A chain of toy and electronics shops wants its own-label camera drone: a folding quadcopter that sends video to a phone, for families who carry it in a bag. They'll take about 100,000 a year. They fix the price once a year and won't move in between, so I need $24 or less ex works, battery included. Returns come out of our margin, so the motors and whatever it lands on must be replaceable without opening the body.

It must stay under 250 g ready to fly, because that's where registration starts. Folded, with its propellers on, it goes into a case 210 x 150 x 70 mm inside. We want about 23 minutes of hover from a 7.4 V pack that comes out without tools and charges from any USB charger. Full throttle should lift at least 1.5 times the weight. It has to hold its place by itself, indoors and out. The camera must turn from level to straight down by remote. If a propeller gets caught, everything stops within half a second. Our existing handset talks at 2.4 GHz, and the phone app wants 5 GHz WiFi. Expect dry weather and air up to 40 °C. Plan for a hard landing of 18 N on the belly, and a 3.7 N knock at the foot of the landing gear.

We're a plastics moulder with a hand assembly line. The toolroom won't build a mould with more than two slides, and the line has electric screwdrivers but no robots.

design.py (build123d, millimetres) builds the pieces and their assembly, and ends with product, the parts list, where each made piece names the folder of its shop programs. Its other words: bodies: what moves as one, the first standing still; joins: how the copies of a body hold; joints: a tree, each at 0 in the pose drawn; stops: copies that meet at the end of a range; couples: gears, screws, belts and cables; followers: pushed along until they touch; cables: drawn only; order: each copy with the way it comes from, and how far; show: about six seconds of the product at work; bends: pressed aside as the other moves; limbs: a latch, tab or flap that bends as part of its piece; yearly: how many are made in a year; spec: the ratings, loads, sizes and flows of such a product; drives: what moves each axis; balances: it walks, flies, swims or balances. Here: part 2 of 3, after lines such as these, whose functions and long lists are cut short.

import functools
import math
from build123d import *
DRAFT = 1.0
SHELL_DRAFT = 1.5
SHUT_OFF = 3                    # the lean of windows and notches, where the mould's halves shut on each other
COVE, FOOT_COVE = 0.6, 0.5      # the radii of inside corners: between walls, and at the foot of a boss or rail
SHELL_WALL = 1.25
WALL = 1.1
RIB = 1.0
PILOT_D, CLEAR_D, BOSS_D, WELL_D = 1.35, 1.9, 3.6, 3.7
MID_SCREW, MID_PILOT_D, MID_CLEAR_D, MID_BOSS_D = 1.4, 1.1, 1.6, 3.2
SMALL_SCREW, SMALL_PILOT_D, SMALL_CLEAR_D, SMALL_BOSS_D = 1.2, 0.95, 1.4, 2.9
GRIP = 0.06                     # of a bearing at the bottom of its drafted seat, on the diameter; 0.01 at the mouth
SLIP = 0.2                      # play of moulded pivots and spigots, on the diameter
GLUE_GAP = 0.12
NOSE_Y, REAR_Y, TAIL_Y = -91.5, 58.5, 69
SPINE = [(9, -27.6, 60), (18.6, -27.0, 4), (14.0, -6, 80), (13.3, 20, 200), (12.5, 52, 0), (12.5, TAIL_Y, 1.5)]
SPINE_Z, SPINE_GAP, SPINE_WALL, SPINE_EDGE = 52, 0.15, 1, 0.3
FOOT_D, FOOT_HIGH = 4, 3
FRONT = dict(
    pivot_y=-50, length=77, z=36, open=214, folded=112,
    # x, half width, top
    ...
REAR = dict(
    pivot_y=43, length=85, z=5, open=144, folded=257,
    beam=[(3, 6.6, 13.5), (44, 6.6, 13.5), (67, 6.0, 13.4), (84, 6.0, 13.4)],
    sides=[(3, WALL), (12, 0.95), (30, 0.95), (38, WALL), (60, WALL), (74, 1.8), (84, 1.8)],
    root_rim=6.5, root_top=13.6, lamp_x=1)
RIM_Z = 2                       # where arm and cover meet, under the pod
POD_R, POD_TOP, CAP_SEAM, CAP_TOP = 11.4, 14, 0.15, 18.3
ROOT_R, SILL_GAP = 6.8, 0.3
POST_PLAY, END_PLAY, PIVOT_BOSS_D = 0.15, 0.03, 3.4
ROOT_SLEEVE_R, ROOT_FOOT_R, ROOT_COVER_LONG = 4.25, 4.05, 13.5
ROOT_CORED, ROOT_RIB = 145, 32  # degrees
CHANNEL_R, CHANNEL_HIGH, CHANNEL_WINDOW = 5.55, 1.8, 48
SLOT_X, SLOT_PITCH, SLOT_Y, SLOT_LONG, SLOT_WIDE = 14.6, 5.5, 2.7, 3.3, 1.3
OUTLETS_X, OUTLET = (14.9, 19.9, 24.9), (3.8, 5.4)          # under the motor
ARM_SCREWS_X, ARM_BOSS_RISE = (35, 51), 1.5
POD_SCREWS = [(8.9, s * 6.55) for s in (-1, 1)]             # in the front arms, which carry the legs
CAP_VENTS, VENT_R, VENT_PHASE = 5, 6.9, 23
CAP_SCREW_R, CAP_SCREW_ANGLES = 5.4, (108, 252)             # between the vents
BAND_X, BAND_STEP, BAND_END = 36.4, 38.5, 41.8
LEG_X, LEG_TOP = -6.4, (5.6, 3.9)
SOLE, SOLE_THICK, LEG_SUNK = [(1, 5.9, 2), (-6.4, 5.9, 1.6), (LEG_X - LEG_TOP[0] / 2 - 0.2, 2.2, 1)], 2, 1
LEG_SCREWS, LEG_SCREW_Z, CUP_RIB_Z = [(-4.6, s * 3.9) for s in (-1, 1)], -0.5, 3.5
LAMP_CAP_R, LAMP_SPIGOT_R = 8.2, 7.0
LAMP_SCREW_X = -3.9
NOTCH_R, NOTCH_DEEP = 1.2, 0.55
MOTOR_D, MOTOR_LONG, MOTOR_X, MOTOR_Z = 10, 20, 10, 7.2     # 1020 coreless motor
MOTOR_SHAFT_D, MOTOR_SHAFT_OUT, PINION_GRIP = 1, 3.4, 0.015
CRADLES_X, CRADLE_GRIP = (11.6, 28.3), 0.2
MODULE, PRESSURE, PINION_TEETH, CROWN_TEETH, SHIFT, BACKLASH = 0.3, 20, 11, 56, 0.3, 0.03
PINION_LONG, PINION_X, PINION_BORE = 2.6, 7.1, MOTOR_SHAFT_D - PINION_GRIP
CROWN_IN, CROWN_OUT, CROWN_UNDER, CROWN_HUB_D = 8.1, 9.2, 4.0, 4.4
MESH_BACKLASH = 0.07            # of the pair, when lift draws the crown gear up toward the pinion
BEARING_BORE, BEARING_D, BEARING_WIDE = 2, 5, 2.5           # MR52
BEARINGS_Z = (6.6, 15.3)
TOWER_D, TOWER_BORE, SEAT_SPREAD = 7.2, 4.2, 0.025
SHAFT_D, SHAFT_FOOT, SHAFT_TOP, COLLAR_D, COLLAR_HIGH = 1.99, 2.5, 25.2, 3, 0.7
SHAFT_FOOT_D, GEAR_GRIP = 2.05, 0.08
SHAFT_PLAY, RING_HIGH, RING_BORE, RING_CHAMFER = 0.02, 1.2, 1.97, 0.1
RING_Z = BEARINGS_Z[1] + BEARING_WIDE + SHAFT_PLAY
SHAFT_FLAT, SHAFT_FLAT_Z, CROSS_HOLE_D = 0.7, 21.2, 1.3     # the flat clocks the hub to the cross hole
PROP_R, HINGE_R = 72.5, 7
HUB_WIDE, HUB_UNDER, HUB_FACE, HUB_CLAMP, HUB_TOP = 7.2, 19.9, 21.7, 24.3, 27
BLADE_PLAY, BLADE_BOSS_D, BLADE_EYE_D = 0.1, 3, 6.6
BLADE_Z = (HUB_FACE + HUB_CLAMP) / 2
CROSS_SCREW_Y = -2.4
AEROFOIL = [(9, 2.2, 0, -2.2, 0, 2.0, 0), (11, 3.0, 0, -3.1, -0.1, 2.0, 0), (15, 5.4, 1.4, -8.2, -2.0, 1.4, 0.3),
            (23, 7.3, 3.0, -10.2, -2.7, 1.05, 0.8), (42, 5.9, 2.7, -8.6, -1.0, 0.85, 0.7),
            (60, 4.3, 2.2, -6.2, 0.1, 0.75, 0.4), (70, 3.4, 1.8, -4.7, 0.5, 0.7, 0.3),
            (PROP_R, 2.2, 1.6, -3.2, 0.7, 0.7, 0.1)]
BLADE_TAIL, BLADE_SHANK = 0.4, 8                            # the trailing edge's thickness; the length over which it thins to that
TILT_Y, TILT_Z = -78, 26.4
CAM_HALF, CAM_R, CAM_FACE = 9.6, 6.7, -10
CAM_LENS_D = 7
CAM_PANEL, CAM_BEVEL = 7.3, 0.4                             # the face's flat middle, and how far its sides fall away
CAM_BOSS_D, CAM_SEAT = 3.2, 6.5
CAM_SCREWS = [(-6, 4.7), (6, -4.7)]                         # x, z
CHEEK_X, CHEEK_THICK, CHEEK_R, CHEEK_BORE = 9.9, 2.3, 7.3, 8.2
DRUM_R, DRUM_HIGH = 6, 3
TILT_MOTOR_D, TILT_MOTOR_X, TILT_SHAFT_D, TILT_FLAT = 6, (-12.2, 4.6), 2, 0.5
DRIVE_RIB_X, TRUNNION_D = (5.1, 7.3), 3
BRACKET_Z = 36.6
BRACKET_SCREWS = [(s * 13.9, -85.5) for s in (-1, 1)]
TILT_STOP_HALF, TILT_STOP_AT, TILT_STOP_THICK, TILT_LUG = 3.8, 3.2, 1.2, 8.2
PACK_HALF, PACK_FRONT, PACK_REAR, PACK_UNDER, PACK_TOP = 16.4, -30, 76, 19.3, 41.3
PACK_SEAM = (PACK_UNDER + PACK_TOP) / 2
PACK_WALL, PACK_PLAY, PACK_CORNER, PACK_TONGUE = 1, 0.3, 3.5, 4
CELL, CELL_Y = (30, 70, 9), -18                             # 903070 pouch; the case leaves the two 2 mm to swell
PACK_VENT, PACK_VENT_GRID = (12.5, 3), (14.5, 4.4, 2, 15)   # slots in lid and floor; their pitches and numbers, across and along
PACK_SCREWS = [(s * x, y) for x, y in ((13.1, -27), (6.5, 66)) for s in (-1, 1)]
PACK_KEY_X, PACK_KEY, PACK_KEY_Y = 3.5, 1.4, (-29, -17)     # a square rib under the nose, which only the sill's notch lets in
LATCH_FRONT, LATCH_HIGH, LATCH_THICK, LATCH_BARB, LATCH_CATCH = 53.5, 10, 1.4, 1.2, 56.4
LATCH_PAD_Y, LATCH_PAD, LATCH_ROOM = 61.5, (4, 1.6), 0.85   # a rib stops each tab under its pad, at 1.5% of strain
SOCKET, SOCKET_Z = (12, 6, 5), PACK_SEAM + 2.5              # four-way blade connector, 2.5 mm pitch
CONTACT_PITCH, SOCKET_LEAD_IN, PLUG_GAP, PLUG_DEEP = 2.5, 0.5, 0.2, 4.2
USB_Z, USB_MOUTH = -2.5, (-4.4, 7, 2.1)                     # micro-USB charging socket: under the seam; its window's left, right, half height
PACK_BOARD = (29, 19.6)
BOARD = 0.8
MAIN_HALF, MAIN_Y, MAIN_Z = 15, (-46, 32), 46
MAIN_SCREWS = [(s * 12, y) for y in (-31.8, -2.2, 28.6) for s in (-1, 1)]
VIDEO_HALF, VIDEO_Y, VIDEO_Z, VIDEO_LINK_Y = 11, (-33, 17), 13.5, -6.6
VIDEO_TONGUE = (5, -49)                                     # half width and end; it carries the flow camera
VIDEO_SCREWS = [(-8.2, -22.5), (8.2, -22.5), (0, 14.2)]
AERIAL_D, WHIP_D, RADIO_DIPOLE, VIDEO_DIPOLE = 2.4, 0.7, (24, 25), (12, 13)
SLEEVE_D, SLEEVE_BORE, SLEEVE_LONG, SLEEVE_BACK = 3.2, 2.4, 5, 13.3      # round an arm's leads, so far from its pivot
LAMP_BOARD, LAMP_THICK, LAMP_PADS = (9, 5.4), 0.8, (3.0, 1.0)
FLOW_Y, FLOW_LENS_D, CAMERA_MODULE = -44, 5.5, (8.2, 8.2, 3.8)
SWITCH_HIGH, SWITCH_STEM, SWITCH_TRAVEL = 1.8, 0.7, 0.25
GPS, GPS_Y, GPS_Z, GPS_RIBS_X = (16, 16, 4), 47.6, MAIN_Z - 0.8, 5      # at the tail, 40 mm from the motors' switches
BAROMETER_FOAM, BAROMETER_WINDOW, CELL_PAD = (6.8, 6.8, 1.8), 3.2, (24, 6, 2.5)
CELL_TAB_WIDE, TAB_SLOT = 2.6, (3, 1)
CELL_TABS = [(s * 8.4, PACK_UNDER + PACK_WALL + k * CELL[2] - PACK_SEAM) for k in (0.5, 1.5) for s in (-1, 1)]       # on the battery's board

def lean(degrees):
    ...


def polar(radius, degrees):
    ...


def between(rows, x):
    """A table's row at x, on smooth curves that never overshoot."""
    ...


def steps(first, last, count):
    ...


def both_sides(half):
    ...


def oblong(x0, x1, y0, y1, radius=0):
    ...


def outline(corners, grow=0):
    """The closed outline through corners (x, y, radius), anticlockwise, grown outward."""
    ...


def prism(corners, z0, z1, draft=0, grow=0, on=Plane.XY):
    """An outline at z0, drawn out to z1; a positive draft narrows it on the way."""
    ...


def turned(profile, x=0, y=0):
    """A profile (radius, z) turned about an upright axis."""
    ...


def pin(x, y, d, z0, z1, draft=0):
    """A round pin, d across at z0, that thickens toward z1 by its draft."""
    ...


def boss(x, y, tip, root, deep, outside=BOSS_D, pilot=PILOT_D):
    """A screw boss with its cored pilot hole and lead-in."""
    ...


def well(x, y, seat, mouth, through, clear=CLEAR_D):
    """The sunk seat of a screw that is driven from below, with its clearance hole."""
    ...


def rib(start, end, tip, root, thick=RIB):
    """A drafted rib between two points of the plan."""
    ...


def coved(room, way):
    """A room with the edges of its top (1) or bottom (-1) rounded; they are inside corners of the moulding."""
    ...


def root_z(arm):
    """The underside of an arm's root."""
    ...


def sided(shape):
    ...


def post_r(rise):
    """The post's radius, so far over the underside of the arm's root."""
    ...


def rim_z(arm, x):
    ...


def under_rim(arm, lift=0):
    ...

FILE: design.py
def beam_section(arm, x, under, narrower=0):
    """The corners of the arm's section at x: drafted sides, a bevel and a flat back."""
    half, top = between(arm["beam"], x)
    side = lambda z: half - narrower - (z - rim_z(arm, x)) * lean(DRAFT)
    return both_sides([(side(under), under, 0), (side(top - 1.7), top - 1.7, 1.6), (half - narrower - 2.3, top, 2)])


def beam(arm, wall=0):
    first, last = arm["beam"][0][0], arm["beam"][-1][0]
    narrower = lambda x: wall and between(arm["sides"], x)[0] - wall
    return Solid.make_loft([Plane.YZ.offset(x).location * outline(beam_section(arm, x, -1 - 2 * wall, narrower(x)), -wall)
                            for x in steps(first + wall, last - 2 * wall, 27)])


def sleeve_r(arm, z):
    """The radius of the pivot's bore, which tapers with the post."""
    return post_r(arm["z"] + z - root_z(arm)) + POST_PLAY / 2


def cap_screws(turn=0):
    return [polar(CAP_SCREW_R, angle + turn) for angle in CAP_SCREW_ANGLES]


def small_boss(x, y, tip, root, deep):
    return boss(x, y, tip, root, deep, SMALL_BOSS_D, SMALL_PILOT_D)


def arm_skin(arm):
    length, rim = arm["length"], arm["root_rim"]
    with BuildPart() as skin:
        # Pod, beam and root ring
        add(pin(0, 0, 2 * POD_R - 0.4, POD_TOP, -0.5, DRAFT))
        add(beam(arm))
        with BuildPart(mode=Mode.PRIVATE) as root:
            add(pin(length, 0, 2 * ROOT_R - 0.2, arm["root_top"], rim - 1.5, DRAFT))
            chamfer(root.edges().group_by(Axis.Z)[-1], 0.4)
        add(root.part)
        # Tower, with the seat of the upper bearing
        top, seat = BEARINGS_Z[1] + BEARING_WIDE, (BEARING_D - GRIP) / 2
        add(turned([(0, POD_TOP - 0.5), (TOWER_D / 2 + 0.03, POD_TOP - 0.5), (TOWER_D / 2, POD_TOP + 0.7), (TOWER_D / 2, top - 0.3),
                    (TOWER_D / 2 - 0.3, top), (0, top)]))
        add(turned([(0, 11), (TOWER_BORE / 2 - 0.05, 11), (TOWER_BORE / 2, BEARINGS_Z[1]), (seat, BEARINGS_Z[1]), (seat + SEAT_SPREAD, top - 0.2),
                    (seat + 0.2, top), (0, top)]), mode=Mode.SUBTRACT)
        # Holes in the pod's deck: for air under the cap's vents, and for its screws
        with BuildSketch(Plane.XY.offset(POD_TOP)):
            with PolarLocations(VENT_R, CAP_VENTS, -VENT_PHASE):
                Circle(1.7)
            with Locations(*cap_screws(-VENT_PHASE)):
                Circle(SMALL_CLEAR_D / 2 + 0.05)
        extrude(amount=-2, taper=2, mode=Mode.SUBTRACT)
        # Vent slots over the motor
        with BuildSketch(Plane.XY.offset(POD_TOP)):
            with Locations((SLOT_X + 1.5 * SLOT_PITCH, 0)), GridLocations(SLOT_PITCH, 2 * SLOT_Y, 4, 2):
                SlotOverall(SLOT_LONG, SLOT_WIDE)
        extrude(amount=-2.4, mode=Mode.SUBTRACT)
        if arm is FRONT:            # the lamp's window, under the band
            add(prism(oblong(BAND_STEP - 0.3, BAND_END - 0.5, -2.5, 2.5, 0.8), 11.8, POD_TOP), mode=Mode.SUBTRACT)
        # Mouth of the pivot's bore, and the detent's notches for open and folded
        top = arm["root_top"]
        r = sleeve_r(arm, top)
        add(turned([(0, top - 0.5), (r - 0.2, top - 0.5), (r + 0.3, top), (0, top)], length), mode=Mode.SUBTRACT)
        for angle in (arm["open"], arm["folded"]):
            notch = polar(ROOT_R - NOTCH_DEEP + NOTCH_R, 180 - angle)
            add(pin(length + notch.X, notch.Y, 2 * NOTCH_R, rim - 0.5, top + 1, 0.6), mode=Mode.SUBTRACT)
    return skin.solid()


def cradle(x):
    """A rib that reaches down past the motor's middle on both sides, and grips it there."""
    r = (MOTOR_D - CRADLE_GRIP) / 2
    jaws = both_sides([(r + 0.25, MOTOR_Z - 2, 0), (r, MOTOR_Z - 0.7, 0), (r, MOTOR_Z + MOTOR_D / 2, r - 0.05)])
    return rib((x, -9), (x, 9), MOTOR_Z - 1.5, POD_TOP).cut(prism(jaws, x - 2, x + 2, on=Plane.YZ))


def arm_room(arm):
    # All that is open under an arm
    length, rim = arm["length"], arm["root_rim"]
    with BuildPart() as room:
        add(pin(0, 0, 2 * (POD_R - WALL) - 0.4, POD_TOP - WALL, -1, DRAFT))
        add(beam(arm, WALL))
        add(under_rim(arm))
        # The root: the leads' channel and window, the block over them, and the sleeve with its bore
        roof, foot = rim + CHANNEL_HIGH, rim - WALL
        add(pin(length, 0, 2 * CHANNEL_R, roof + 0.2, rim - 1, DRAFT))
        window = [polar(r, a) for r, a in ((3, -CHANNEL_WINDOW), (11, -CHANNEL_WINDOW), (11, CHANNEL_WINDOW), (3, CHANNEL_WINDOW))]
        add(prism([(length + p.X, p.Y, 0) for p in window], roof, rim - 1, -3))
        add(turned([(0, foot), (ROOT_FOOT_R - 0.02, foot), (ROOT_FOOT_R, rim), (ROOT_SLEEVE_R, rim), (ROOT_SLEEVE_R + 0.03, roof),
                    (CHANNEL_R + 0.3, roof), (CHANNEL_R + 0.45, POD_TOP), (0, POD_TOP)], length), mode=Mode.SUBTRACT)
        # Pockets core the block out, but for a rib behind each notch and the side that the beam joins
        ribs = sorted((180 - arm["open"], 180 - arm["folded"], -ROOT_CORED, ROOT_CORED))
        with BuildSketch(Plane.XY.offset(roof - 0.1)):
            for start, end in zip(ribs, ribs[1:]):
                with BuildLine(mode=Mode.PRIVATE):
                    arc = CenterArc((length, 0), (ROOT_SLEEVE_R + CHANNEL_R) / 2, start + ROOT_RIB / 2, end - start - ROOT_RIB)
                SlotArc(arc, CHANNEL_R - ROOT_SLEEVE_R - 0.1)
        extrude(amount=arm["root_top"] - roof - 1.4, dir=(0, 0, 1), taper=SHELL_DRAFT)
        top = arm["root_top"] - 0.1
        add(turned([(0, foot - 0.5), (sleeve_r(arm, foot) + 0.2, foot - 0.5), (sleeve_r(arm, foot) + 0.2, foot),
                    (sleeve_r(arm, foot + 0.2), foot + 0.2), (sleeve_r(arm, top), top), (0, top)], length))
        # Tower, with the seat of the lower bearing
        low, seat = BEARINGS_Z[0], (BEARING_D - GRIP) / 2
        add(turned([(seat + 0.2, low), (TOWER_D / 2 - 0.1, low), (TOWER_D / 2, POD_TOP), (0, POD_TOP), (0, 11.5),
                    (TOWER_BORE / 2 - 0.05, 11.5), (TOWER_BORE / 2, low + BEARING_WIDE), (seat, low + BEARING_WIDE),
                    (seat + SEAT_SPREAD, low + 0.2)]), mode=Mode.SUBTRACT)
        # The motor's cradles, and a stop at each of its ends
        add([cradle(x) for x in CRADLES_X], mode=Mode.SUBTRACT)
        for x in (MOTOR_X - RIB / 2 - 0.05, MOTOR_X + MOTOR_LONG + RIB / 2 + 0.05):
            add(rib((x, -1.6), (x, 1.6), MOTOR_Z + 2.8, POD_TOP), mode=Mode.SUBTRACT)
        for x in ARM_SCREWS_X:
            tip = rim_z(arm, x) + ARM_BOSS_RISE
            add(boss(x, 0, tip, POD_TOP, between(arm["beam"], x)[1] - WALL - 0.3 - tip), mode=Mode.SUBTRACT)
        if arm is FRONT:
            add([small_boss(x, y, RIM_Z, POD_TOP, 4.6) for x, y in POD_SCREWS], mode=Mode.SUBTRACT)
    return room.solid()


@functools.cache
def left_arm(front):
    arm = FRONT if front else REAR
    with BuildPart() as part:
        add(arm_skin(arm))
        add(arm_room(arm), mode=Mode.SUBTRACT)
    return part.part


def make_front_arm_left():
    return left_arm(True)


def make_rear_arm_left():
    return left_arm(False)


def make_front_arm_right():
    with BuildPart() as part:
        add(left_arm(True))
        mirror(about=Plane.XZ, mode=Mode.REPLACE)
    return part.part


def make_rear_arm_right():
    with BuildPart() as part:
        add(left_arm(False))
        mirror(about=Plane.XZ, mode=Mode.REPLACE)
    return part.part


def sole_plan():
    return [*SOLE, *((x, -y, r) for x, y, r in reversed(SOLE))]


def leg_socket():
    return prism(sole_plan(), LEG_SUNK, -1, -DRAFT, grow=SLIP / 4)


def arm_cover(arm):
    """The plate that closes an arm from below, with the gear cup at one end. It ends clear of the hull, and drops straight off."""
    end = arm["length"] - ROOT_COVER_LONG - 0.15
    edge = [(x, between(arm["beam"], x)[0] - 0.1) for x in steps(4, end, 20)]
    with BuildPart() as cover:
        with BuildSketch(Plane.XY.offset(-1)):
            with BuildLine():
                Spline(edge)
                Polyline(edge[-1], (end, 0), (4, 0), edge[0])
            make_face()
            mirror(about=Plane.XZ)
        extrude(amount=12, dir=(0, 0, 1))
        add(under_rim(arm), mode=Mode.INTERSECT)
        add(under_rim(arm, -WALL), mode=Mode.SUBTRACT)
        # Gear cup, with a spigot in the pod
        with BuildSketch(Plane.XZ) as cup:
            Polygon((0, 0), (POD_R - 0.1, 0), (POD_R - 0.05, RIM_Z), (0, RIM_Z), align=None)
            fillet(cup.vertices().group_by(Axis.Y)[0].sort_by(Axis.X)[-1], 1.7)
        revolve(axis=Axis.Z)
        spigot = POD_R - WALL - 0.1
        with BuildSketch(Plane.XZ.rotated((0, 0, 65))):
            Polygon((spigot - 1.5, RIM_Z - 0.5), (spigot, RIM_Z - 0.5), (spigot, RIM_Z + 1), (spigot - 0.3, RIM_Z + 1.4),
                    (spigot - 1.5, RIM_Z + 1.4), align=None)
        revolve(axis=Axis.Z, revolution_arc=230)
        add(pin(0, 0, 2 * (spigot - 1.2), WALL, RIM_Z + 2, 2), mode=Mode.SUBTRACT)
        # Saddles that keep the motor in its cradles, and slots that let its cooling air out
        motor = Plane.YZ.location * pin(0, MOTOR_Z, MOTOR_D, MOTOR_X, MOTOR_X + MOTOR_LONG)
        add([rib((x, -2.4), (x, 2.4), RIM_Z + 1, RIM_Z - 0.5).cut(motor) for x in CRADLES_X])
        with BuildSketch():
            with Locations(*((x, 0) for x in OUTLETS_X)):
                RectangleRounded(*OUTLET, 1)
        extrude(amount=RIM_Z, mode=Mode.SUBTRACT)
        # Ribs that stiffen it from the first screw to the cup, low enough to let the air round the motor, and the screw wells
        first = ARM_SCREWS_X[0]
        for s in (-1, 1):
            add(rib((-8.4 if arm is FRONT else 5.5, s * 4.1), (13, s * 4.1), RIM_Z + 1.4, WALL - 0.1, WALL))
            add(rib((11, s * 4.8), (first + 0.7, s * 4.8), RIM_Z + 1.2, RIM_Z - 0.5, WALL))
        add(rib((first, -4.8), (first, 4.8), RIM_Z + 1, RIM_Z - 0.5))
        for x in ARM_SCREWS_X:
            top = rim_z(arm, x) + ARM_BOSS_RISE
            add(pin(x, 0, WELL_D + 1.9, top, top - ARM_BOSS_RISE - 0.6, 2))
            add(well(x, 0, top - 1, -1, top + 1), mode=Mode.SUBTRACT)
        if arm is FRONT:
            # Socket of the leg, seats of the pod's screws, and notches for the band's hooks
            add(prism(sole_plan(), LEG_SUNK + WALL, WALL - 0.1, -DRAFT, grow=RIB))
            add([pin(x, y, MID_BOSS_D, CUP_RIB_Z, WALL, DRAFT) for x, y in LEG_SCREWS])
            add([leg_socket(), *(pin(x, y, MID_PILOT_D, CUP_RIB_Z, 0, 0.5) for x, y in LEG_SCREWS)], mode=Mode.SUBTRACT)
            for x, y in POD_SCREWS:
                add(pin(x - 0.7, y * 0.9, 3, RIM_Z, WALL - 0.1, DRAFT))
                add([pin(x, y, 2.2 * SMALL_SCREW, RIM_Z - WALL, -1, DRAFT), pin(x, y, SMALL_CLEAR_D, 0, RIM_Z + 1)], mode=Mode.SUBTRACT)
            for y in (-9, 5.8):
                add(prism(oblong(BAND_X - 0.9, BAND_END + 0.9, y, y + 3.2, 1.2), 0, RIM_Z + 1), mode=Mode.SUBTRACT)
        else:
            # Spigot of the lamp cap, and the holes for its screw and for the lamp's leads
            r = LAMP_SPIGOT_R - SLIP / 2
            add(turned([(r - 1, 0.5), (r - 1, -1.5), (r - 0.3, -1.5), (r, -1.2), (r, 0.5)]))
            add([pin(LAMP_SCREW_X, 0, SMALL_CLEAR_D, -1, RIM_Z), pin(arm["lamp_x"], LAMP_PADS[0], 2 * LAMP_PADS[1] + 1.2, -1, RIM_Z)],
                mode=Mode.SUBTRACT)
    return cover.part


def make_front_arm_cover():
    return arm_cover(FRONT)


def make_rear_arm_cover():
    return arm_cover(REAR)


def make_root_cover():
    # It closes the leads' channel and makes a box of the arm's root; drawn about the pivot, under z = 0
    half = FRONT["beam"][-1][1] - 0.1
    with BuildPart() as cover:
        with BuildSketch():
            Circle(ROOT_R - 0.1)
            Rectangle(ROOT_COVER_LONG, 2 * half, align=(Align.MAX, Align.CENTER))
        extrude(amount=-WALL)
        r = ROOT_FOOT_R + GLUE_GAP / 2
        add(turned([(0, -WALL), (r, -WALL), (r, -0.1), (r + 0.1, 0), (0, 0)]), mode=Mode.SUBTRACT)
        # Two keys between the arm's walls
        add([rib((1 - ROOT_COVER_LONG, y), (5 - ROOT_COVER_LONG, y), 1, -0.5) for y in (-3.1, 3.1)])
    return cover.part


def cap_skin():
    with BuildPart() as skin:
        with BuildSketch(Plane.XZ):
            with BuildLine():
                rim, crown = (POD_R - 0.25, POD_TOP + CAP_SEAM + 0.55), (4.6, CAP_TOP)
                ThreePointArc(rim, (7.9, CAP_TOP - 1.4), crown)
                Polyline(crown, (0, CAP_TOP), (0, POD_TOP - 1), (POD_R - 0.2, POD_TOP - 1), rim)
            make_face()
        revolve(axis=Axis.Z)
        with BuildSketch(Plane.XY.offset(POD_TOP + 0.5)) as vents:
            with PolarLocations(VENT_R, CAP_VENTS):
                Polygon((-1.2, -0.7), (1.2, -1.25), (1.2, 1.25), (-1.2, 0.7), align=None)
            fillet(vents.vertices(), 0.3)
        extrude(amount=5, mode=Mode.SUBTRACT)
    return skin.solid()


def cap_room():
    # A sleeve centres the cap on the tower, and two bosses stand on the deck
    r, rim = (TOWER_D + SLIP) / 2, POD_TOP + CAP_SEAM
    room = turned([(0, 30), (r, 30), (r, POD_TOP + 0.9), (r + 0.2, POD_TOP + 0.4), (r + 1.1, POD_TOP + 0.4), (r + 1.2, CAP_TOP - 1.1),
                   (7.4, CAP_TOP - 2.25), (POD_R - 1.45, rim + 0.2), (POD_R - 1.35, rim), (60, rim), (60, -30), (0, -30)])
    return room.cut(*(small_boss(p.X, p.Y, POD_TOP, CAP_TOP - 0.8, 3) for p in cap_screws()))


def make_pod_cap():
    with BuildPart() as cap:
        add(cap_skin())
        add(cap_room(), mode=Mode.SUBTRACT)
    return cap.part


def make_arm_band():
    """The front lamp's translucent clip; it hooks under the rim of the arm."""
    with BuildPart() as band:
        for x0, x1, thick in ((BAND_X, BAND_STEP, 0.65), (BAND_STEP, BAND_END, 0.9)):
            section = beam_section(FRONT, BAND_X, RIM_Z - 0.9 + thick)
            add(prism(section, x0, x1, grow=thick, on=Plane.YZ))
        hook = between(FRONT["beam"], BAND_X)[0] - 0.6
        add(prism(beam_section(FRONT, BAND_X, RIM_Z - 0.1), BAND_X - 1, BAND_END + 1, grow=0.03, on=Plane.YZ), mode=Mode.SUBTRACT)
        mouth = both_sides([(hook + 0.6, RIM_Z - 1, 0), (hook, RIM_Z - 0.4, 0), (hook, RIM_Z + 1, 0)])
        add(prism(mouth, BAND_X - 1, BAND_END + 1, on=Plane.YZ), mode=Mode.SUBTRACT)
    return band.part


def make_leg():
    """It hangs from z = 0; both edges taper and the toe is rounded."""
    tall, (long, wide) = FRONT["z"], LEG_TOP
    top, ankle = (0, -long / 2, long / 2, wide), (3 - tall, -1.9, 1.6, 2.5)
    with BuildPart() as leg:
        for z, outer, inner, thick in (top, ankle, (1.2 - tall, -1.5, 1.55, 2.4), (-tall, -0.4, 1.45, 2.0)):
            with BuildSketch(Plane.XY.offset(z)):
                with Locations(((outer + inner) / 2, 0)):
                    RectangleRounded(inner - outer, thick, 0.8)
        loft(ruled=True)
        # The sole, with the seats of its two screws
        with Locations((-LEG_X, 0, 0)):
            add(prism(sole_plan(), LEG_SUNK - SOLE_THICK, LEG_SUNK, 0.6))
            chamfer(leg.edges().group_by(Axis.Z)[-1], 0.3)
            for x, y in LEG_SCREWS:
                add([pin(x, y, 2 * MID_SCREW + 0.1, LEG_SCREW_Z, LEG_SUNK - SOLE_THICK - 0.05, DRAFT), pin(x, y, MID_CLEAR_D, -2, 2)],
                    mode=Mode.SUBTRACT)
    return leg.part


def make_lamp_cap():
    """The rear lamp's cover, on which the tail stands."""
    deep, r = REAR["z"], LAMP_SPIGOT_R
    with BuildPart() as cap:
        with BuildSketch(Plane.XZ) as section:
            Polygon((0, -deep), (LAMP_CAP_R - 0.5, -deep), (LAMP_CAP_R, 0), (r + 0.2, 0), (r, -0.2), (r, -1.9), (r - 0.35, WALL - deep),
                    (0, WALL - deep), align=None)
            fillet(section.vertices().group_by(Axis.Y)[0].sort_by(Axis.X)[-1], 1.6)
        revolve(axis=Axis.Z)
        # Screw boss
        add(boss(LAMP_SCREW_X, 0, 0, WALL / 2 - deep, 3.4, MID_BOSS_D, SMALL_PILOT_D))
    return cap.part


# ---------------------------------------------------------------- rotor drive

def involute(angle):
    return math.tan(angle) - angle


PINION_PITCH_R = MODULE * PINION_TEETH / 2
PINION_BASE_R = PINION_PITCH_R * math.cos(math.radians(PRESSURE))
PINION_TIP_R, PINION_ROOT_R = PINION_PITCH_R + MODULE * (1 + SHIFT), PINION_PITCH_R - MODULE * (1.25 - SHIFT)
CROWN_ROOT_Z, CROWN_TIP_Z = MOTOR_Z - PINION_TIP_R - 0.35 * MODULE, MOTOR_Z - PINION_ROOT_R - 0.4 * MODULE


def pinion_half_tooth(radius):
    """Half the angle that a tooth of the pinion fills at this radius."""
    thick = MODULE * (math.pi / 2 + 2 * SHIFT * lean(PRESSURE)) - BACKLASH
    return (thick / (2 * PINION_PITCH_R) + involute(math.radians(PRESSURE))
            - involute(math.acos(min(PINION_BASE_R / radius, 1))))


def make_pinion():
    # Pressed on the motor's shaft
    with BuildPart() as pinion:
        with BuildSketch():
            Circle(PINION_ROOT_R)
            with BuildSketch(mode=Mode.PRIVATE) as tooth:
                flank = [polar(r, math.degrees(pinion_half_tooth(r))) for r in steps(PINION_BASE_R, PINION_TIP_R, 4)]
                with BuildLine():
                    Spline(flank)
                    Polyline(flank[-1], (PINION_TIP_R, 0), (1, 0), flank[0] * 0.7, flank[0])
                make_face()
                mirror(about=Plane.XZ)
            with PolarLocations(0, PINION_TEETH):
                add(tooth.sketch)
            Circle(PINION_BORE / 2, mode=Mode.SUBTRACT)
        extrude(amount=PINION_LONG)
    return pinion.part


def crown_tooth_section(radius):
    """At each radius a face gear's tooth is the rack that rolls on the pinion there."""
    rolling = radius * PINION_TEETH / CROWN_TEETH
    slope = math.tan(math.acos(PINION_BASE_R / rolling))
    half = rolling * (math.pi / PINION_TEETH - pinion_half_tooth(rolling)) - MESH_BACKLASH / 2
    at = lambda z: min(half + (MOTOR_Z - rolling - z) * slope, math.pi * radius / CROWN_TEETH - 0.08)
    low, tip = CROWN_ROOT_Z - 0.2, CROWN_TIP_Z
    side = [(at(CROWN_ROOT_Z), low), (at(CROWN_ROOT_Z), CROWN_ROOT_Z + 0.05), (at(tip), tip)]
    return Wire.make_polygon([(radius, s * y, z) for s, part in ((1, side), (-1, side[::-1])) for y, z in part])


def make_crown_gear():
    # A face gear, with a gap between two teeth on +x
    hub, top, bore = CROWN_HUB_D / 2, BEARINGS_Z[0] - COLLAR_HIGH, (SHAFT_FOOT_D - GEAR_GRIP) / 2
    with BuildPart() as gear:
        with BuildSketch(Plane.XZ):
            Polygon((bore, SHAFT_FOOT), (hub - 0.1, SHAFT_FOOT), (hub, CROWN_UNDER), (CROWN_OUT + 0.1, CROWN_UNDER),
                    (CROWN_OUT + 0.08, CROWN_ROOT_Z), (hub, CROWN_ROOT_Z), (hub - 0.05, top), (bore + 0.2, top), (bore, top - 0.2),
                    align=None)
        revolve(axis=Axis.Z)
        tooth = Solid.make_loft([crown_tooth_section(r) for r in (CROWN_IN, CROWN_OUT)], ruled=True)
        with PolarLocations(0, CROWN_TEETH, 180 / CROWN_TEETH):
            add(tooth)
    return gear.part


def shaft_profile(shank_d):
    r, foot, collar = shank_d / 2, SHAFT_FOOT_D / 2, BEARINGS_Z[0]
    return [(0, SHAFT_FOOT), (foot - 0.15, SHAFT_FOOT), (foot, SHAFT_FOOT + 0.2), (foot, collar - COLLAR_HIGH),
            (COLLAR_D / 2, collar - COLLAR_HIGH), (COLLAR_D / 2, collar), (r, collar), (r, SHAFT_TOP - 0.2),
            (r - 0.15, SHAFT_TOP), (0, SHAFT_TOP)]


def make_rotor_shaft():
    # Its collar carries the lift into the lower bearing, and its foot is knurled for the gear
    with BuildPart() as shaft:
        with BuildSketch(Plane.XZ):
            Polygon(*shaft_profile(SHAFT_D), align=None)
        revolve(axis=Axis.Z)
        with Locations((0, 0, BLADE_Z)):
            Cylinder(CROSS_HOLE_D / 2, 4, rotation=(90, 0, 0), mode=Mode.SUBTRACT)
        add(prism(oblong(-2, 2, -2, -SHAFT_FLAT), SHAFT_FLAT_Z, SHAFT_TOP + 1), mode=Mode.SUBTRACT)
    return shaft.part


def make_shaft_ring():
    # It bears on the upper bearing's inner ring and holds the crown gear up in mesh
    with BuildPart() as ring:
        Cylinder(COLLAR_D / 2, RING_HIGH, align=(Align.CENTER, Align.CENTER, Align.MAX))
        CounterSinkHole(RING_BORE / 2, RING_BORE / 2 + RING_CHAMFER, counter_sink_angle=90)
    return ring.part


# ---------------------------------------------------------------- propeller

HINGES = [(HINGE_R, 0), (-HINGE_R, 0)]
HUB_BAR = oblong(-HINGE_R - HUB_WIDE / 2, HINGE_R + HUB_WIDE / 2, -HUB_WIDE / 2, HUB_WIDE / 2, HUB_WIDE / 2 - 0.1)


def cross_hole(reach=6):
    """For the screw through hub and shaft, along y."""
    return Plane.ZX.location * pin(BLADE_Z, 0, 1.0, 3.6, -reach)


def make_hub():
    neck, bore, ring = CAP_TOP + 0.3, SHAFT_D / 2 + 0.015, RING_Z + RING_HIGH + 0.3
    with BuildPart() as hub:
        add(prism(HUB_BAR, HUB_FACE, HUB_UNDER, 2))
        fillet(hub.edges().group_by(Axis.Z)[0], 0.7)
        # Centre block and neck; the bore has room for the shaft's ring, and a flat with a lead-in
        add(prism(oblong(-3.3, 3.3, CROSS_SCREW_Y - 0.02, 3.1, 0.8), HUB_FACE, HUB_CLAMP, 1))
        add(pin(0, 0, 6.6, neck, HUB_UNDER + 0.5, 3))
        flat = [(-2, SHAFT_FLAT_Z, 0), (-bore - 0.1, SHAFT_FLAT_Z, 0), (-SHAFT_FLAT - 0.02, SHAFT_FLAT_Z + 0.6, 0),
                (-SHAFT_FLAT - 0.02, HUB_TOP, 0), (-2, HUB_TOP, 0)]
        hole = turned([(0, neck), (COLLAR_D / 2 + 0.3, neck), (COLLAR_D / 2 + 0.25, ring), (bore + 0.3, ring), (bore, ring + 0.3),
                       (bore, HUB_CLAMP), (0, HUB_CLAMP)])
        add(hole.cut(prism(flat, -2, 2, on=Plane.YZ)), mode=Mode.SUBTRACT)
        # Seats and screw holes for the clamp's bosses
        for x, y in HINGES:
            add([pin(x, y, MID_CLEAR_D, 0, HUB_TOP), pin(x, y, BLADE_BOSS_D + 0.1, HUB_FACE - 0.5, HUB_TOP)], mode=Mode.SUBTRACT)
        add(cross_hole(), mode=Mode.SUBTRACT)
    return hub.part


def make_hub_clamp():
    with BuildPart() as clamp:
        add(prism(HUB_BAR, HUB_CLAMP, HUB_TOP, 2))
        fillet(clamp.edges().group_by(Axis.Z)[-1], 0.9)
        # Eight pockets between ribs, round a disc
        with BuildSketch(Plane.XY.offset(HUB_TOP)):
            SlotCenterToCenter(2 * HINGE_R, 4.8)
            Circle(2.5, mode=Mode.SUBTRACT)
            Rectangle(30, 0.7, mode=Mode.SUBTRACT)
            with GridLocations(11.6, 0, 2, 1):
                Rectangle(0.7, 8, mode=Mode.SUBTRACT)
        extrude(amount=-0.8, mode=Mode.SUBTRACT)
        # Bosses on which the blades swing, and the seat that stops on the shaft's end, with the cross holes in line
        for x, y in HINGES:
            tip, r = HUB_FACE - 0.5, BLADE_BOSS_D / 2
            add(turned([(0, tip), (r - 0.2, tip), (r, tip + 0.2), (r, HUB_CLAMP), (0, HUB_CLAMP)], x, y))
            add(pin(x, y, MID_PILOT_D, HUB_TOP - 1.6, tip, 0.3), mode=Mode.SUBTRACT)
        add(pin(0, 0, SHAFT_D + 0.2, SHAFT_TOP, HUB_CLAMP, 2), mode=Mode.SUBTRACT)
    return clamp.part


BLADE_STATIONS = [*steps(AEROFOIL[0][0], 25, 8), *steps(29, 65, 8), 68, 70, 71.5, PROP_R]


def fullness(t):
    """A NACA four-digit section's thickness at this share of the chord, as a share of its greatest."""
    return 2.969 * math.sqrt(t) - 1.26 * t - 3.516 * t ** 2 + 2.843 * t ** 3 - 1.036 * t ** 4

def blade_lines(radius, hand):
    """The mean line at this radius, from the leading edge back, and the half thickness along it."""
    lead, lead_z, trail, trail_z, thick, camber = between(AEROFOIL, radius)
    tail = BLADE_TAIL + 0.7 * (thick - BLADE_TAIL) * max(1 - (radius - AEROFOIL[0][0]) / BLADE_SHANK, 0) ** 2
    shares = [t * t for t in steps(0, 1, 8)]
    mean = [Vector(radius - HINGE_R, hand * (lead + (trail - lead) * t), lead_z + (trail_z - lead_z) * t + 4 * camber * t * (1 - t))
            for t in shares]
    return mean, [Vector(0, 0, ((thick - 0.3 * tail) * fullness(t) + tail * t) / 2) for t in shares]


def blade(hand):
    """A blade about its hinge, pointing to +x, with a round nose and a thin tail; hand 1 turns anticlockwise."""
    sections = []
    for radius in BLADE_STATIONS:
        mean, half = blade_lines(radius, hand)
        points = [*[p + h for p, h in zip(mean, half)][:0:-1], *(p - h for p, h in zip(mean, half))]
        sections.append(Wire([Edge.make_spline(points, parameters=list(range(len(points)))), Edge.make_line(points[-1], points[0])]))
    with BuildPart() as part:
        add(Solid.make_loft(sections))
        Cylinder(BLADE_EYE_D / 2, HUB_CLAMP - HUB_FACE - 2 * BLADE_PLAY)
        Hole((BLADE_BOSS_D + SLIP) / 2)
    return part.part


def make_blade_a():
    return blade(1)


def make_blade_b():
    return blade(-1)


# ---------------------------------------------------------------- camera

def along_x(shape):
    """A shape drawn about z, laid along the tilt axis."""
    return Plane.YZ.location * shape


def along_y(shape):
    """A shape drawn about z, laid so that its z points forward."""
    return Plane.XZ.location * shape


def tilt_shaft(grow, x0, x1):
    flat = prism(oblong(-3, 3, TILT_FLAT + grow / 2, 3), x0 - 1, x1 + 1)
    return along_x(pin(0, 0, TILT_SHAFT_D + grow, x0, x1).cut(flat))


def drive_rib(depth):
    # The cross rib that the flat of the gearmotor's shaft turns
    return along_y(prism(oblong(*DRIVE_RIB_X, -CAM_R, CAM_R), 0, depth, -0.6))


def camera_bores():
    # The left wall runs on the gearmotor's case and the right one on the cap's trunnion
    return [along_x(pin(0, 0, TILT_MOTOR_D + SLIP, -12, -8)), tilt_shaft(0.04, TILT_MOTOR_X[1], DRIVE_RIB_X[1] + 0.7),
            along_x(pin(0, 0, TRUNNION_D + SLIP, 8, 12))]


def camera_box(wall):
    half = CAM_HALF - wall
    with BuildPart() as box:
        add(along_y(prism(oblong(-half, half, wall - CAM_R, CAM_R - wall, 1.8 - wall), 0, -CAM_FACE - wall, DRAFT)))
        if not wall:
            fillet(box.edges().group_by(Axis.Y)[0], 0.9)
        # The bevelled brow
        brow = [(CAM_FACE - 1, 3.9 - 1.3 * wall, 0), (CAM_FACE + 5, 8.7 - 1.3 * wall, 0), (CAM_FACE - 1, 9, 0)]
        add(prism(brow, -12, 12, on=Plane.YZ), mode=Mode.SUBTRACT)
        if not wall:            # the face falls away on both sides of its middle panel
            run = CAM_HALF - CAM_PANEL
            side = [(CAM_PANEL - run, CAM_FACE - CAM_BEVEL, 0), (CAM_HALF + run, CAM_FACE - CAM_BEVEL, 0),
                    (CAM_HALF + run, CAM_FACE + 2 * CAM_BEVEL, 0)]
            add(sided(prism(side, -12, 12)), mode=Mode.SUBTRACT)
    return box.solid()


def make_camera_front():
    with BuildPart() as front:
        add(camera_box(0))
        add(camera_box(WALL), mode=Mode.SUBTRACT)
        # Lens collar and its funnel
        add(along_y(pin(0, 0, CAM_LENS_D + 2, 7.4, -CAM_FACE - 0.8, DRAFT)))
        r = (CAM_LENS_D + GLUE_GAP) / 2
        add(along_y(turned([(0, 6), (r, 6), (r, -CAM_FACE - 0.9), (r + 1, -CAM_FACE), (0, -CAM_FACE)])), mode=Mode.SUBTRACT)
        # Screw bosses
        add([along_y(pin(x, z, CAM_BOSS_D - 0.1, 0, -CAM_FACE, 0.6)) & camera_box(WALL / 2) for x, z in CAM_SCREWS])
        add(drive_rib(-CAM_FACE) & camera_box(WALL / 2))
        add([along_y(pin(x, z, 0.75 * SMALL_SCREW, 4.2, 0, 0.5)) for x, z in CAM_SCREWS], mode=Mode.SUBTRACT)
        add(camera_bores(), mode=Mode.SUBTRACT)
    return front.part


def camera_barrel(wall):
    half, r = CAM_HALF - wall, CAM_R - wall
    with BuildPart() as barrel:
        add(along_y(prism(oblong(-half, half, -r, r, 1.8 - wall), 0, -r - 1, DRAFT)))
        add(prism(both_sides([(r + 1, -r, 0), (r + 0.1, -1, 0), (r - 0.25, r, r - 1.2)]), -12, 12,
                  on=Plane((0, 0, 0), x_dir=(0, 0, 1), z_dir=(-1, 0, 0))), mode=Mode.INTERSECT)
    return barrel.solid()


def make_camera_back():
    # Rounded so that it clears the chin as it tilts
    with BuildPart() as back:
        add(camera_barrel(0))
        add(camera_barrel(WALL), mode=Mode.SUBTRACT)
        add(drive_rib(-CAM_R) & camera_barrel(WALL / 2))
        # Screw bosses, which stand out of the round back as flat seats
        for x, z in CAM_SCREWS:
            add(along_y(pin(x, z, CAM_BOSS_D, 0, -CAM_SEAT)))
            add(along_y(pin(x, z, SMALL_SCREW + 0.1, -CAM_R, 0, 0.5)), mode=Mode.SUBTRACT)
        add(camera_bores(), mode=Mode.SUBTRACT)
        # The lug that meets the bracket's stop when the camera looks straight down
        add(along_y(prism(oblong(-TILT_STOP_HALF, TILT_STOP_HALF, TILT_STOP_AT - TILT_STOP_THICK, TILT_STOP_AT), -TILT_LUG, -5.5)))
        # Slot for the ribbon
        add(along_y(prism(oblong(-4.4, 4.4, -0.7, 0.7, 0.4), -4.5, -8)), mode=Mode.SUBTRACT)
    return back.part


def cheek_bore(side):
    return along_x(pin(0, 0, CHEEK_BORE + GLUE_GAP, side * (CHEEK_X - 0.3), side * 40))


def make_camera_bracket():
    plate, outer = BRACKET_Z - TILT_Z, CHEEK_X + CHEEK_THICK
    with BuildPart() as bracket:
        # Two cheeks, round about the axis
        with BuildSketch(Plane.YZ) as cheek:
            Polygon((CHEEK_R + 0.2, plate + 0.5), (-CHEEK_R - 0.2, plate + 0.5), (0.15 - CHEEK_R, -CHEEK_R), (CHEEK_R - 0.15, -CHEEK_R),
                    align=None)
            fillet(cheek.vertices().group_by(Axis.Y)[0], CHEEK_R - 0.5)
        extrude(amount=outer + 1, both=True)
        add(prism(oblong(-outer, outer, -12, 12), 0.5 - CHEEK_R - 1, plate + 1, -0.6, grow=-0.15), mode=Mode.INTERSECT)
        add(prism(oblong(-CHEEK_X, CHEEK_X, -15, 15), plate + 1, -CHEEK_R - 1, -0.6, grow=-0.1), mode=Mode.SUBTRACT)
        add([cheek_bore(side) for side in (-1, 1)], mode=Mode.SUBTRACT)
        # Top plate with its two ears
        ear_x, ear_y = BRACKET_SCREWS[1][0], BRACKET_SCREWS[1][1] - TILT_Y
        plan = both_sides([(ear_x + 2, ear_y - 2, 1.8), (ear_x + 2, ear_y + 3, 1.5), (outer + 0.1, ear_y + 3, 0.5),
                           (outer + 0.1, CHEEK_R + 0.4, 0.5)])
        add(prism(plan, plate, plate + SHELL_WALL))
        add([pin(x, y - TILT_Y, MID_CLEAR_D, plate - 1, plate + 2) for x, y in BRACKET_SCREWS], mode=Mode.SUBTRACT)
        # The tilt stop: the camera's top meets its end, and the camera's lug its back
        stop = -TILT_STOP_AT - TILT_STOP_THICK / 2 - 0.03
        add(rib((-TILT_STOP_HALF, stop), (TILT_STOP_HALF, stop), CAM_R - 0.04, plate + 0.5, TILT_STOP_THICK))
    return bracket.part


def cheek_cap(inside):
    """A drum about z, from the cheek outward, with a spigot in the cheek; inside: the profile from the spigot's end to the axis."""
    tube = CHEEK_BORE / 2
    with BuildPart() as cap:
        with BuildSketch(Plane.XZ) as section:
            Polygon((0, DRUM_HIGH), (DRUM_R - 0.1, DRUM_HIGH), (DRUM_R, 0), (tube, 0), (tube, -1.8), (tube - 0.3, -2.1), *inside, align=None)
            fillet(section.vertices().group_by(Axis.Y)[-1].sort_by(Axis.X)[-1], 1.1)
        revolve(axis=Axis.Z)
    return cap.part


def lead_way():
    # For the gearmotor's leads
    return prism(oblong(-1, 1, 0, DRUM_R + 1), DRUM_HIGH - WALL - 0.1, -3, -DRAFT)


def make_motor_cap():
    bore, floor = (TILT_MOTOR_D + GLUE_GAP) / 2, DRUM_HIGH - WALL
    with BuildPart() as cap:
        add(cheek_cap([(bore + 0.2, -2.1), (bore, -1.9), (bore, 0), (bore - 0.5, 0), (bore - 0.55, floor), (0, floor)]))
        add(lead_way(), mode=Mode.SUBTRACT)
    return cap.part


def make_trunnion_cap():
    r, floor, tip = TRUNNION_D / 2, DRUM_HIGH - WALL, CAM_HALF - WALL - 0.3 - CHEEK_X - CHEEK_THICK
    return cheek_cap([(3.0, -2.1), (2.9, floor), (r + 0.1, floor), (r, -2.1), (r, tip + 0.3), (r - 0.3, tip), (0, tip)])


# ---------------------------------------------------------------- battery

PACK_PLAN = both_sides([(PACK_HALF, PACK_FRONT, 1.5), (PACK_HALF, PACK_REAR, PACK_CORNER)])
PACK_BOARD_Y = PACK_FRONT + SOCKET[1]


def pack_hump(wall):
    """The pack's end rises to meet the tail of the spine."""
    low = oblong(1.1 - PACK_HALF, PACK_HALF - 1.1, REAR_Y + 0.4, PACK_REAR - 1, 3.6)
    high = oblong(0.9 - SPINE[-1][0], SPINE[-1][0] - 0.9, REAR_Y + 0.8, TAIL_Y - 0.5, 2)
    return Solid.make_loft([Pos(Z=PACK_TOP - 0.6 - wall) * outline(low, -wall), Pos(Z=SPINE_Z - 0.4 - wall) * outline(high, -wall)], ruled=True)


def pack_tongues():
    """They stand on the tray's side walls, stop the cells in front, and locate the lid."""
    x, front, back = PACK_HALF - PACK_WALL - WALL / 2 - 0.15, CELL_Y - 3.6, CELL_Y - 0.4
    post = rib((x + 0.3, front - 0.1), (x + 0.3, back + 0.1), PACK_SEAM, PACK_UNDER + PACK_WALL / 2, WALL + 0.8)
    return sided(post.fuse(rib((x, front), (x, back), PACK_SEAM + PACK_TONGUE, PACK_SEAM - 1, WALL)))


def pack_skin(way):
    """The lid (1) or the tray (-1) from outside."""
    end = PACK_TOP if way > 0 else PACK_UNDER
    with BuildPart() as skin:
        add(prism(PACK_PLAN, PACK_SEAM - way, end, 0.6))
        fillet(skin.edges().group_by(Axis.Z)[-1 if way > 0 else 0], 1)
        if way > 0:
            add(pack_hump(0))
            fillet(skin.edges(Select.NEW), COVE)
        else:
            add([rib(*((PACK_KEY_X, y) for y in PACK_KEY_Y), end - PACK_KEY, end + 0.5, PACK_KEY), *pack_tongues()])
            add([well(x, y, PACK_SEAM - 2, end - 1, PACK_SEAM + 1) for x, y in PACK_SCREWS], mode=Mode.SUBTRACT)
        # Slots over and under the cells save weight and let their heat out
        with BuildSketch(Plane.XY.offset(end)):
            with Locations((0, CELL_Y + CELL[1] / 2)), GridLocations(*PACK_VENT_GRID):
                RectangleRounded(*PACK_VENT, COVE)
        extrude(amount=2 * PACK_WALL, both=True, mode=Mode.SUBTRACT)
    return skin.solid()


def pack_room(way):
    end = (PACK_TOP if way > 0 else PACK_UNDER) - way * PACK_WALL
    with BuildPart() as room:
        add(coved(prism(PACK_PLAN, PACK_SEAM - way, end, 0.6, grow=-PACK_WALL), way))
        add(prism(oblong(-70, 70, -90, 130), PACK_SEAM - way * 60, PACK_SEAM))
        if way > 0:
            half = SOCKET[0] / 2 + 0.1
            add(prism(oblong(-half, half, -90, PACK_FRONT + 2), PACK_SEAM + SOCKET[2] + 0.1, PACK_SEAM - 1, -SHUT_OFF))
            add(coved(pack_hump(WALL), 1))
        else:                   # the window of the charging socket and its lamp
            left, right, half = USB_MOUTH
            add(prism(oblong(left, right, -90, PACK_FRONT + 2), PACK_SEAM + USB_Z - half, PACK_SEAM + 1, -SHUT_OFF))
            add(pack_tongues(), mode=Mode.SUBTRACT)
        # Notch that the latch fills, and the ribs that stop its tabs
        notch = PACK_SEAM + way * (LATCH_HIGH / 2 + 0.2)
        add(prism(oblong(-70, 70, LATCH_FRONT - 0.4, 130), notch, PACK_SEAM - way, -SHUT_OFF))
        stop = PACK_HALF - LATCH_THICK - LATCH_ROOM
        for reach, tip in ((stop, PACK_SEAM + way * 0.8), (PACK_HALF - 0.5, notch + way * 0.1)):
            add(sided(rib((stop - 3, LATCH_PAD_Y), (reach, LATCH_PAD_Y), tip, SPINE_Z if way > 0 else end - 0.5, WALL)), mode=Mode.SUBTRACT)
        # Screw bosses; the front ones fill the corners, and the rear ones clamp the latch
        for x, y in PACK_SCREWS:
            tip = PACK_SEAM + way * (WALL / 2 if y > 0 else 0)
            root = SPINE_Z - 1 if way > 0 and y > 0 else end + way / 2
            r = BOSS_D / 2 if way > 0 else WELL_D / 2 + 0.9
            if y < 0:
                corner = oblong(*sorted((x - math.copysign(r, x), math.copysign(PACK_HALF + r, x))), PACK_FRONT - r, y + r, r - 0.1)
                add(prism(corner, tip, root, -0.6), mode=Mode.SUBTRACT)
                if way > 0:
                    add(pin(x, y, PILOT_D - 0.1, end - 0.5, tip - 1, 0.5))
            else:
                add(boss(x, y, tip, root, 8) if way > 0 else pin(x, y, 2 * r, tip, root, 0.7), mode=Mode.SUBTRACT)
        # Ribs that hold the contact board, and the cells' rear stop
        for y in (PACK_BOARD_Y - WALL / 2 - 0.08, PACK_BOARD_Y + BOARD + WALL / 2 + 0.08):
            add(sided(rib((7, y), (11.5, y), end - way * 1.5, end + way / 2, WALL)), mode=Mode.SUBTRACT)
        stop = CELL_Y + CELL[1] + RIB
        add(rib((-10, stop), (10, stop), end - way * 3, end + way / 2, WALL), mode=Mode.SUBTRACT)
    return room.solid()


def make_battery_lid():
    with BuildPart() as lid:
        add(pack_skin(1))
        add(pack_room(1), mode=Mode.SUBTRACT)
    return lid.part


def make_battery_tray():
    with BuildPart() as tray:
        add(pack_skin(-1))
        add(pack_room(-1), mode=Mode.SUBTRACT)
    return tray.part


def make_battery_latch():
    """A band round the pack's end, about its middle height; its two tabs are squeezed to free the barbs."""
    outer, inner, root, (long, proud) = PACK_HALF, PACK_HALF - LATCH_THICK, PACK_REAR - PACK_CORNER, LATCH_PAD
    half = [(inner, LATCH_FRONT, 0), (outer, LATCH_FRONT, 0), (outer + LATCH_BARB, LATCH_CATCH - 0.7, 0),
            (outer + LATCH_BARB, LATCH_CATCH, 0), (outer, LATCH_CATCH, 0), (outer, LATCH_PAD_Y - long / 2 - 0.5, 0),
            (outer + proud, LATCH_PAD_Y - long / 2, 0.5), (outer + proud, LATCH_PAD_Y + long / 2 - 1, 0.5),
            (outer, LATCH_PAD_Y + long / 2, 0), (outer, PACK_REAR, PACK_CORNER)]
    band = [*both_sides(half), *((s * inner, PACK_REAR - LATCH_THICK, PACK_CORNER - LATCH_THICK) for s in (-1, 1))]
    # The plate under the screws widens into the corners, so that only the tabs bend
    plate = both_sides([(9.5, PACK_SCREWS[2][1] - 2.5, 0.5), (9.5, root - 4, 0), (inner + 0.3, root + 0.8, 0), (inner - 1.5, PACK_REAR - 0.7, 0)])
    with BuildPart() as latch:
        add([prism(band, 0, way * LATCH_HIGH / 2, 0.6) for way in (-1, 1)])
        with BuildSketch():
            add(Face(outline(plate)))
            with Locations(*PACK_SCREWS[2:]):
                Circle(CLEAR_D / 2, mode=Mode.SUBTRACT)
        extrude(amount=WALL / 2, both=True)
        roots = [edge for edge in latch.edges() if abs(abs(edge.center().Z) - WALL / 2) < 0.01 and edge.center().Y > root + 1]
        fillet(roots, COVE)
    return latch.part


# ---------------------------------------------------------------- boards

def bare_board(corners, holes=(), thick=BOARD):
    with BuildPart() as board:
        add(prism(corners, 0, thick))
        for x, y in holes:
            with Locations((x, y)):
                Hole(CLEAR_D / 2)
    return board.part


MAIN_OUTLINE = oblong(-MAIN_HALF, MAIN_HALF, *MAIN_Y, 1.5)
VIDEO_OUTLINE = both_sides([(*VIDEO_TONGUE, 1.5), (VIDEO_TONGUE[0], VIDEO_Y[0], 1), *((VIDEO_HALF, y, 1.5) for y in VIDEO_Y)])
PACK_OUTLINE = oblong(-PACK_BOARD[0] / 2, PACK_BOARD[0] / 2, -PACK_BOARD[1] / 2, PACK_BOARD[1] / 2, 0.5)
LAMP_OUTLINE = oblong(-LAMP_BOARD[0] / 2, LAMP_BOARD[0] / 2, -LAMP_BOARD[1] / 2, LAMP_BOARD[1] / 2, 1)


def make_main_board():
    return bare_board(MAIN_OUTLINE, MAIN_SCREWS)


def make_video_board():
    return bare_board(VIDEO_OUTLINE, VIDEO_SCREWS)


def make_battery_board():
    with BuildPart() as board:
        add(bare_board(PACK_OUTLINE))
        with BuildSketch():
            with Locations(*CELL_TABS):
                SlotOverall(*TAB_SLOT)
        extrude(amount=BOARD, mode=Mode.SUBTRACT)
    return board.part


def make_lamp_board():
    return bare_board(LAMP_OUTLINE, thick=LAMP_THICK)


def foam_pad(wide, long, thick):
    with BuildPart() as pad:
        with BuildSketch():
            RectangleRounded(wide, long, 1)
        extrude(amount=thick)
    return pad.part


def make_barometer_foam():
    return foam_pad(*BAROMETER_FOAM)


def make_barometer_frame():
    with BuildPart() as frame:
        add(foam_pad(*BAROMETER_FOAM))
        with BuildSketch():
            RectangleRounded(BAROMETER_WINDOW, BAROMETER_WINDOW, 0.5)
        extrude(amount=BAROMETER_FOAM[2], mode=Mode.SUBTRACT)
    return frame.part


def make_cell_pad():
    return foam_pad(*CELL_PAD)


# ---------------------------------------------------------------- bought parts

def make_screw(d, length):
    """Pan head, cross recess, for plastics."""
    head, high = 0.95 * d, 0.83 * d
    with BuildPart() as screw:
        add(turned([(0, -length), (0.09 * d, -length), (d / 2, 0.8 * d - length), (d / 2, 0), (head, 0), (head, 0.58 * high),
                    (0.68 * head, high), (0, high)]))
        with Locations((0, 0, high)):
            Box(d, 0.22 * d, high, mode=Mode.SUBTRACT)
            Box(0.22 * d, d, high, mode=Mode.SUBTRACT)
    return screw.part


def make_motor_case():
    """Can, end cap and magnet, about z, with the face at z = 0."""
    r, bore = MOTOR_D / 2, MOTOR_SHAFT_D / 2 + 0.02
    with BuildPart() as case:
        add(turned([(bore, 0), (r - 0.3, 0), (r, 0.3), (r, MOTOR_LONG), (0, MOTOR_LONG), (0, MOTOR_LONG - 1), (bore, MOTOR_LONG - 1),
                    (bore, 17), (4.5, 17), (4.5, 1), (3.7, 1), (3.7, 15), (bore, 15)]))
    return case.part


def make_motor_rotor():
    """The shaft with its tubular coil."""
    r = MOTOR_SHAFT_D / 2
    with BuildPart() as rotor:
        add(turned([(0, -MOTOR_SHAFT_OUT), (r - 0.1, -MOTOR_SHAFT_OUT), (r, 0.1 - MOTOR_SHAFT_OUT), (r, 15.1), (3.85, 15.1), (3.85, 2),
                    (4.35, 2), (4.35, 16.9), (r, 16.9), (r, MOTOR_LONG - 1.1), (0, MOTOR_LONG - 1.1)]))
    return rotor.part


def bearing_ring(seat, play):
    track = [(1.55, 0), (1.55, 0.7), (2.0, 0.9), (2.0, BEARING_WIDE - 0.9), (1.55, BEARING_WIDE - 0.7), (1.55, BEARING_WIDE)]
    with BuildPart() as ring:
        add(turned([(seat / 2, BEARING_WIDE), (seat / 2, 0), *((r + play, z) for r, z in track)]))
    return ring.part


def make_bearing_outer():
    return bearing_ring(BEARING_D, 0.04)


def make_bearing_inner():
    return bearing_ring(BEARING_BORE, 0)


def make_tilt_motor():
    with BuildPart() as motor:
        add(along_x(pin(0, 0, TILT_MOTOR_D, *TILT_MOTOR_X)))
        add(along_x(pin(0, 0, TILT_SHAFT_D + 0.04, TILT_MOTOR_X[1] - 4, TILT_MOTOR_X[1] + 1)), mode=Mode.SUBTRACT)
    return motor.part


def make_tilt_output():
    with BuildPart() as output:
        add(along_x(pin(0, 0, TILT_SHAFT_D, TILT_MOTOR_X[1] - 3.95, TILT_MOTOR_X[1] + 0.3)))
        add(tilt_shaft(0, TILT_MOTOR_X[1], DRIVE_RIB_X[1] + 0.4))
    return output.part


def camera_module(lens_d, long):
    """A sensor board with its lens holder and lens, looking up z from the holder's shoulder."""
    r = lens_d / 2
    with BuildPart() as module:
        Box(*CAMERA_MODULE, align=(Align.CENTER, Align.CENTER, Align.MAX))
        add(turned([(0, 0), (r, 0), (r, long - 0.2), (r - 0.2, long), (r - 1.1, long), (r - 1.5, long - 0.5), (r / 3, long - 0.15),
                    (0, long - 0.1)]))
    return module.part


def make_front_camera():
    return camera_module(CAM_LENS_D, 2)


def make_flow_camera():
    return camera_module(FLOW_LENS_D, 3.2)


def block(x, y, z):
    with BuildPart() as part:
        Box(x, y, z, align=(Align.CENTER, Align.CENTER, Align.MIN))
    return part.part


def make_gps_module():
    with BuildPart() as module:
        add(block(GPS[0], GPS[1], 1.5))
        add(block(GPS[0] - 1, GPS[1] - 1, GPS[2]))
        fillet(module.edges().filter_by(Axis.Z), 1)
    return module.part


def make_cell():
    with BuildPart() as cell:
        add(block(*CELL))
        fillet(cell.edges().filter_by(Axis.Y), 1.5)
        # Its two tabs, folded double; their tips pass through the board's slots
        with Locations(*((x, -CELL[1] / 2, CELL[2] / 2) for x, _ in CELL_TABS[:2])):
            Box(CELL_TAB_WIDE, CELL_Y - PACK_BOARD_Y + 0.6, 0.4, align=(Align.CENTER, Align.MAX, Align.CENTER))
    return cell.part


def make_battery_socket():
    """About the middle of its mouth."""
    with BuildPart() as socket:
        Box(*SOCKET, align=(Align.CENTER, Align.MIN, Align.CENTER))
        slot = oblong(-0.32, 0.32, -1.9, 1.9)
        with GridLocations(CONTACT_PITCH, 0, 4, 1):
            add(along_y(prism(slot, 0, -4.8)), mode=Mode.SUBTRACT)
            add(along_y(prism(slot, -SOCKET_LEAD_IN / lean(30), 0, -30)), mode=Mode.SUBTRACT)
    return socket.part


def make_battery_plug():
    """It hangs under the main board; about the middle of its contacts, in the face that looks at the socket."""
    with BuildPart() as plug:
        with Locations((0, 0, -SOCKET[2] / 2)):
            Box(SOCKET[0] + 1, PLUG_DEEP, MAIN_Z - SOCKET_Z + SOCKET[2] / 2, align=(Align.CENTER, Align.MAX, Align.MIN))
        with GridLocations(CONTACT_PITCH, 0, 4, 1):
            Box(0.6, 4.6, 3, align=(Align.CENTER, Align.MIN, Align.CENTER))
        chamfer(plug.edges().group_by(Axis.Y)[-1], 0.2)
    return plug.part


def make_switch():
    """It hangs under z = 0."""
    with BuildPart() as switch:
        Box(5.2, 5.2, SWITCH_HIGH, align=(Align.CENTER, Align.CENTER, Align.MAX))
        add(pin(0, 0, 2.05, -SWITCH_HIGH, SWITCH_TRAVEL - 0.8), mode=Mode.SUBTRACT)
    return switch.part


def make_switch_stem():
    with BuildPart() as stem:
        add(pin(0, 0, 2, -SWITCH_HIGH - SWITCH_STEM, -0.8))
    return stem.part


def dipole(sleeve, whip):
    """Along x; its coaxial lead enters the sleeve at x = 0."""
    with BuildPart() as aerial:
        add([along_x(pin(0, 0, AERIAL_D, 0, sleeve)), along_x(pin(0, 0, WHIP_D, sleeve, sleeve + whip))])
    return aerial.part


def make_aerial():
    return dipole(*RADIO_DIPOLE)


def make_video_aerial():
    return dipole(*VIDEO_DIPOLE)


def make_lead_sleeve():
    with BuildPart() as sleeve:
        with BuildSketch(Plane.YZ):
            with Locations((0, SLEEVE_D / 2)):
                Circle(SLEEVE_D / 2)
                Circle(SLEEVE_BORE / 2, mode=Mode.SUBTRACT)
        extrude(amount=SLEEVE_LONG)
    return sleeve.part


def make_foot():
    with BuildPart() as foot:
        add(turned([(0, 0), (FOOT_D / 2, 0), (0.425 * FOOT_D, -FOOT_HIGH), (0, -FOOT_HIGH)]))
    return foot.part
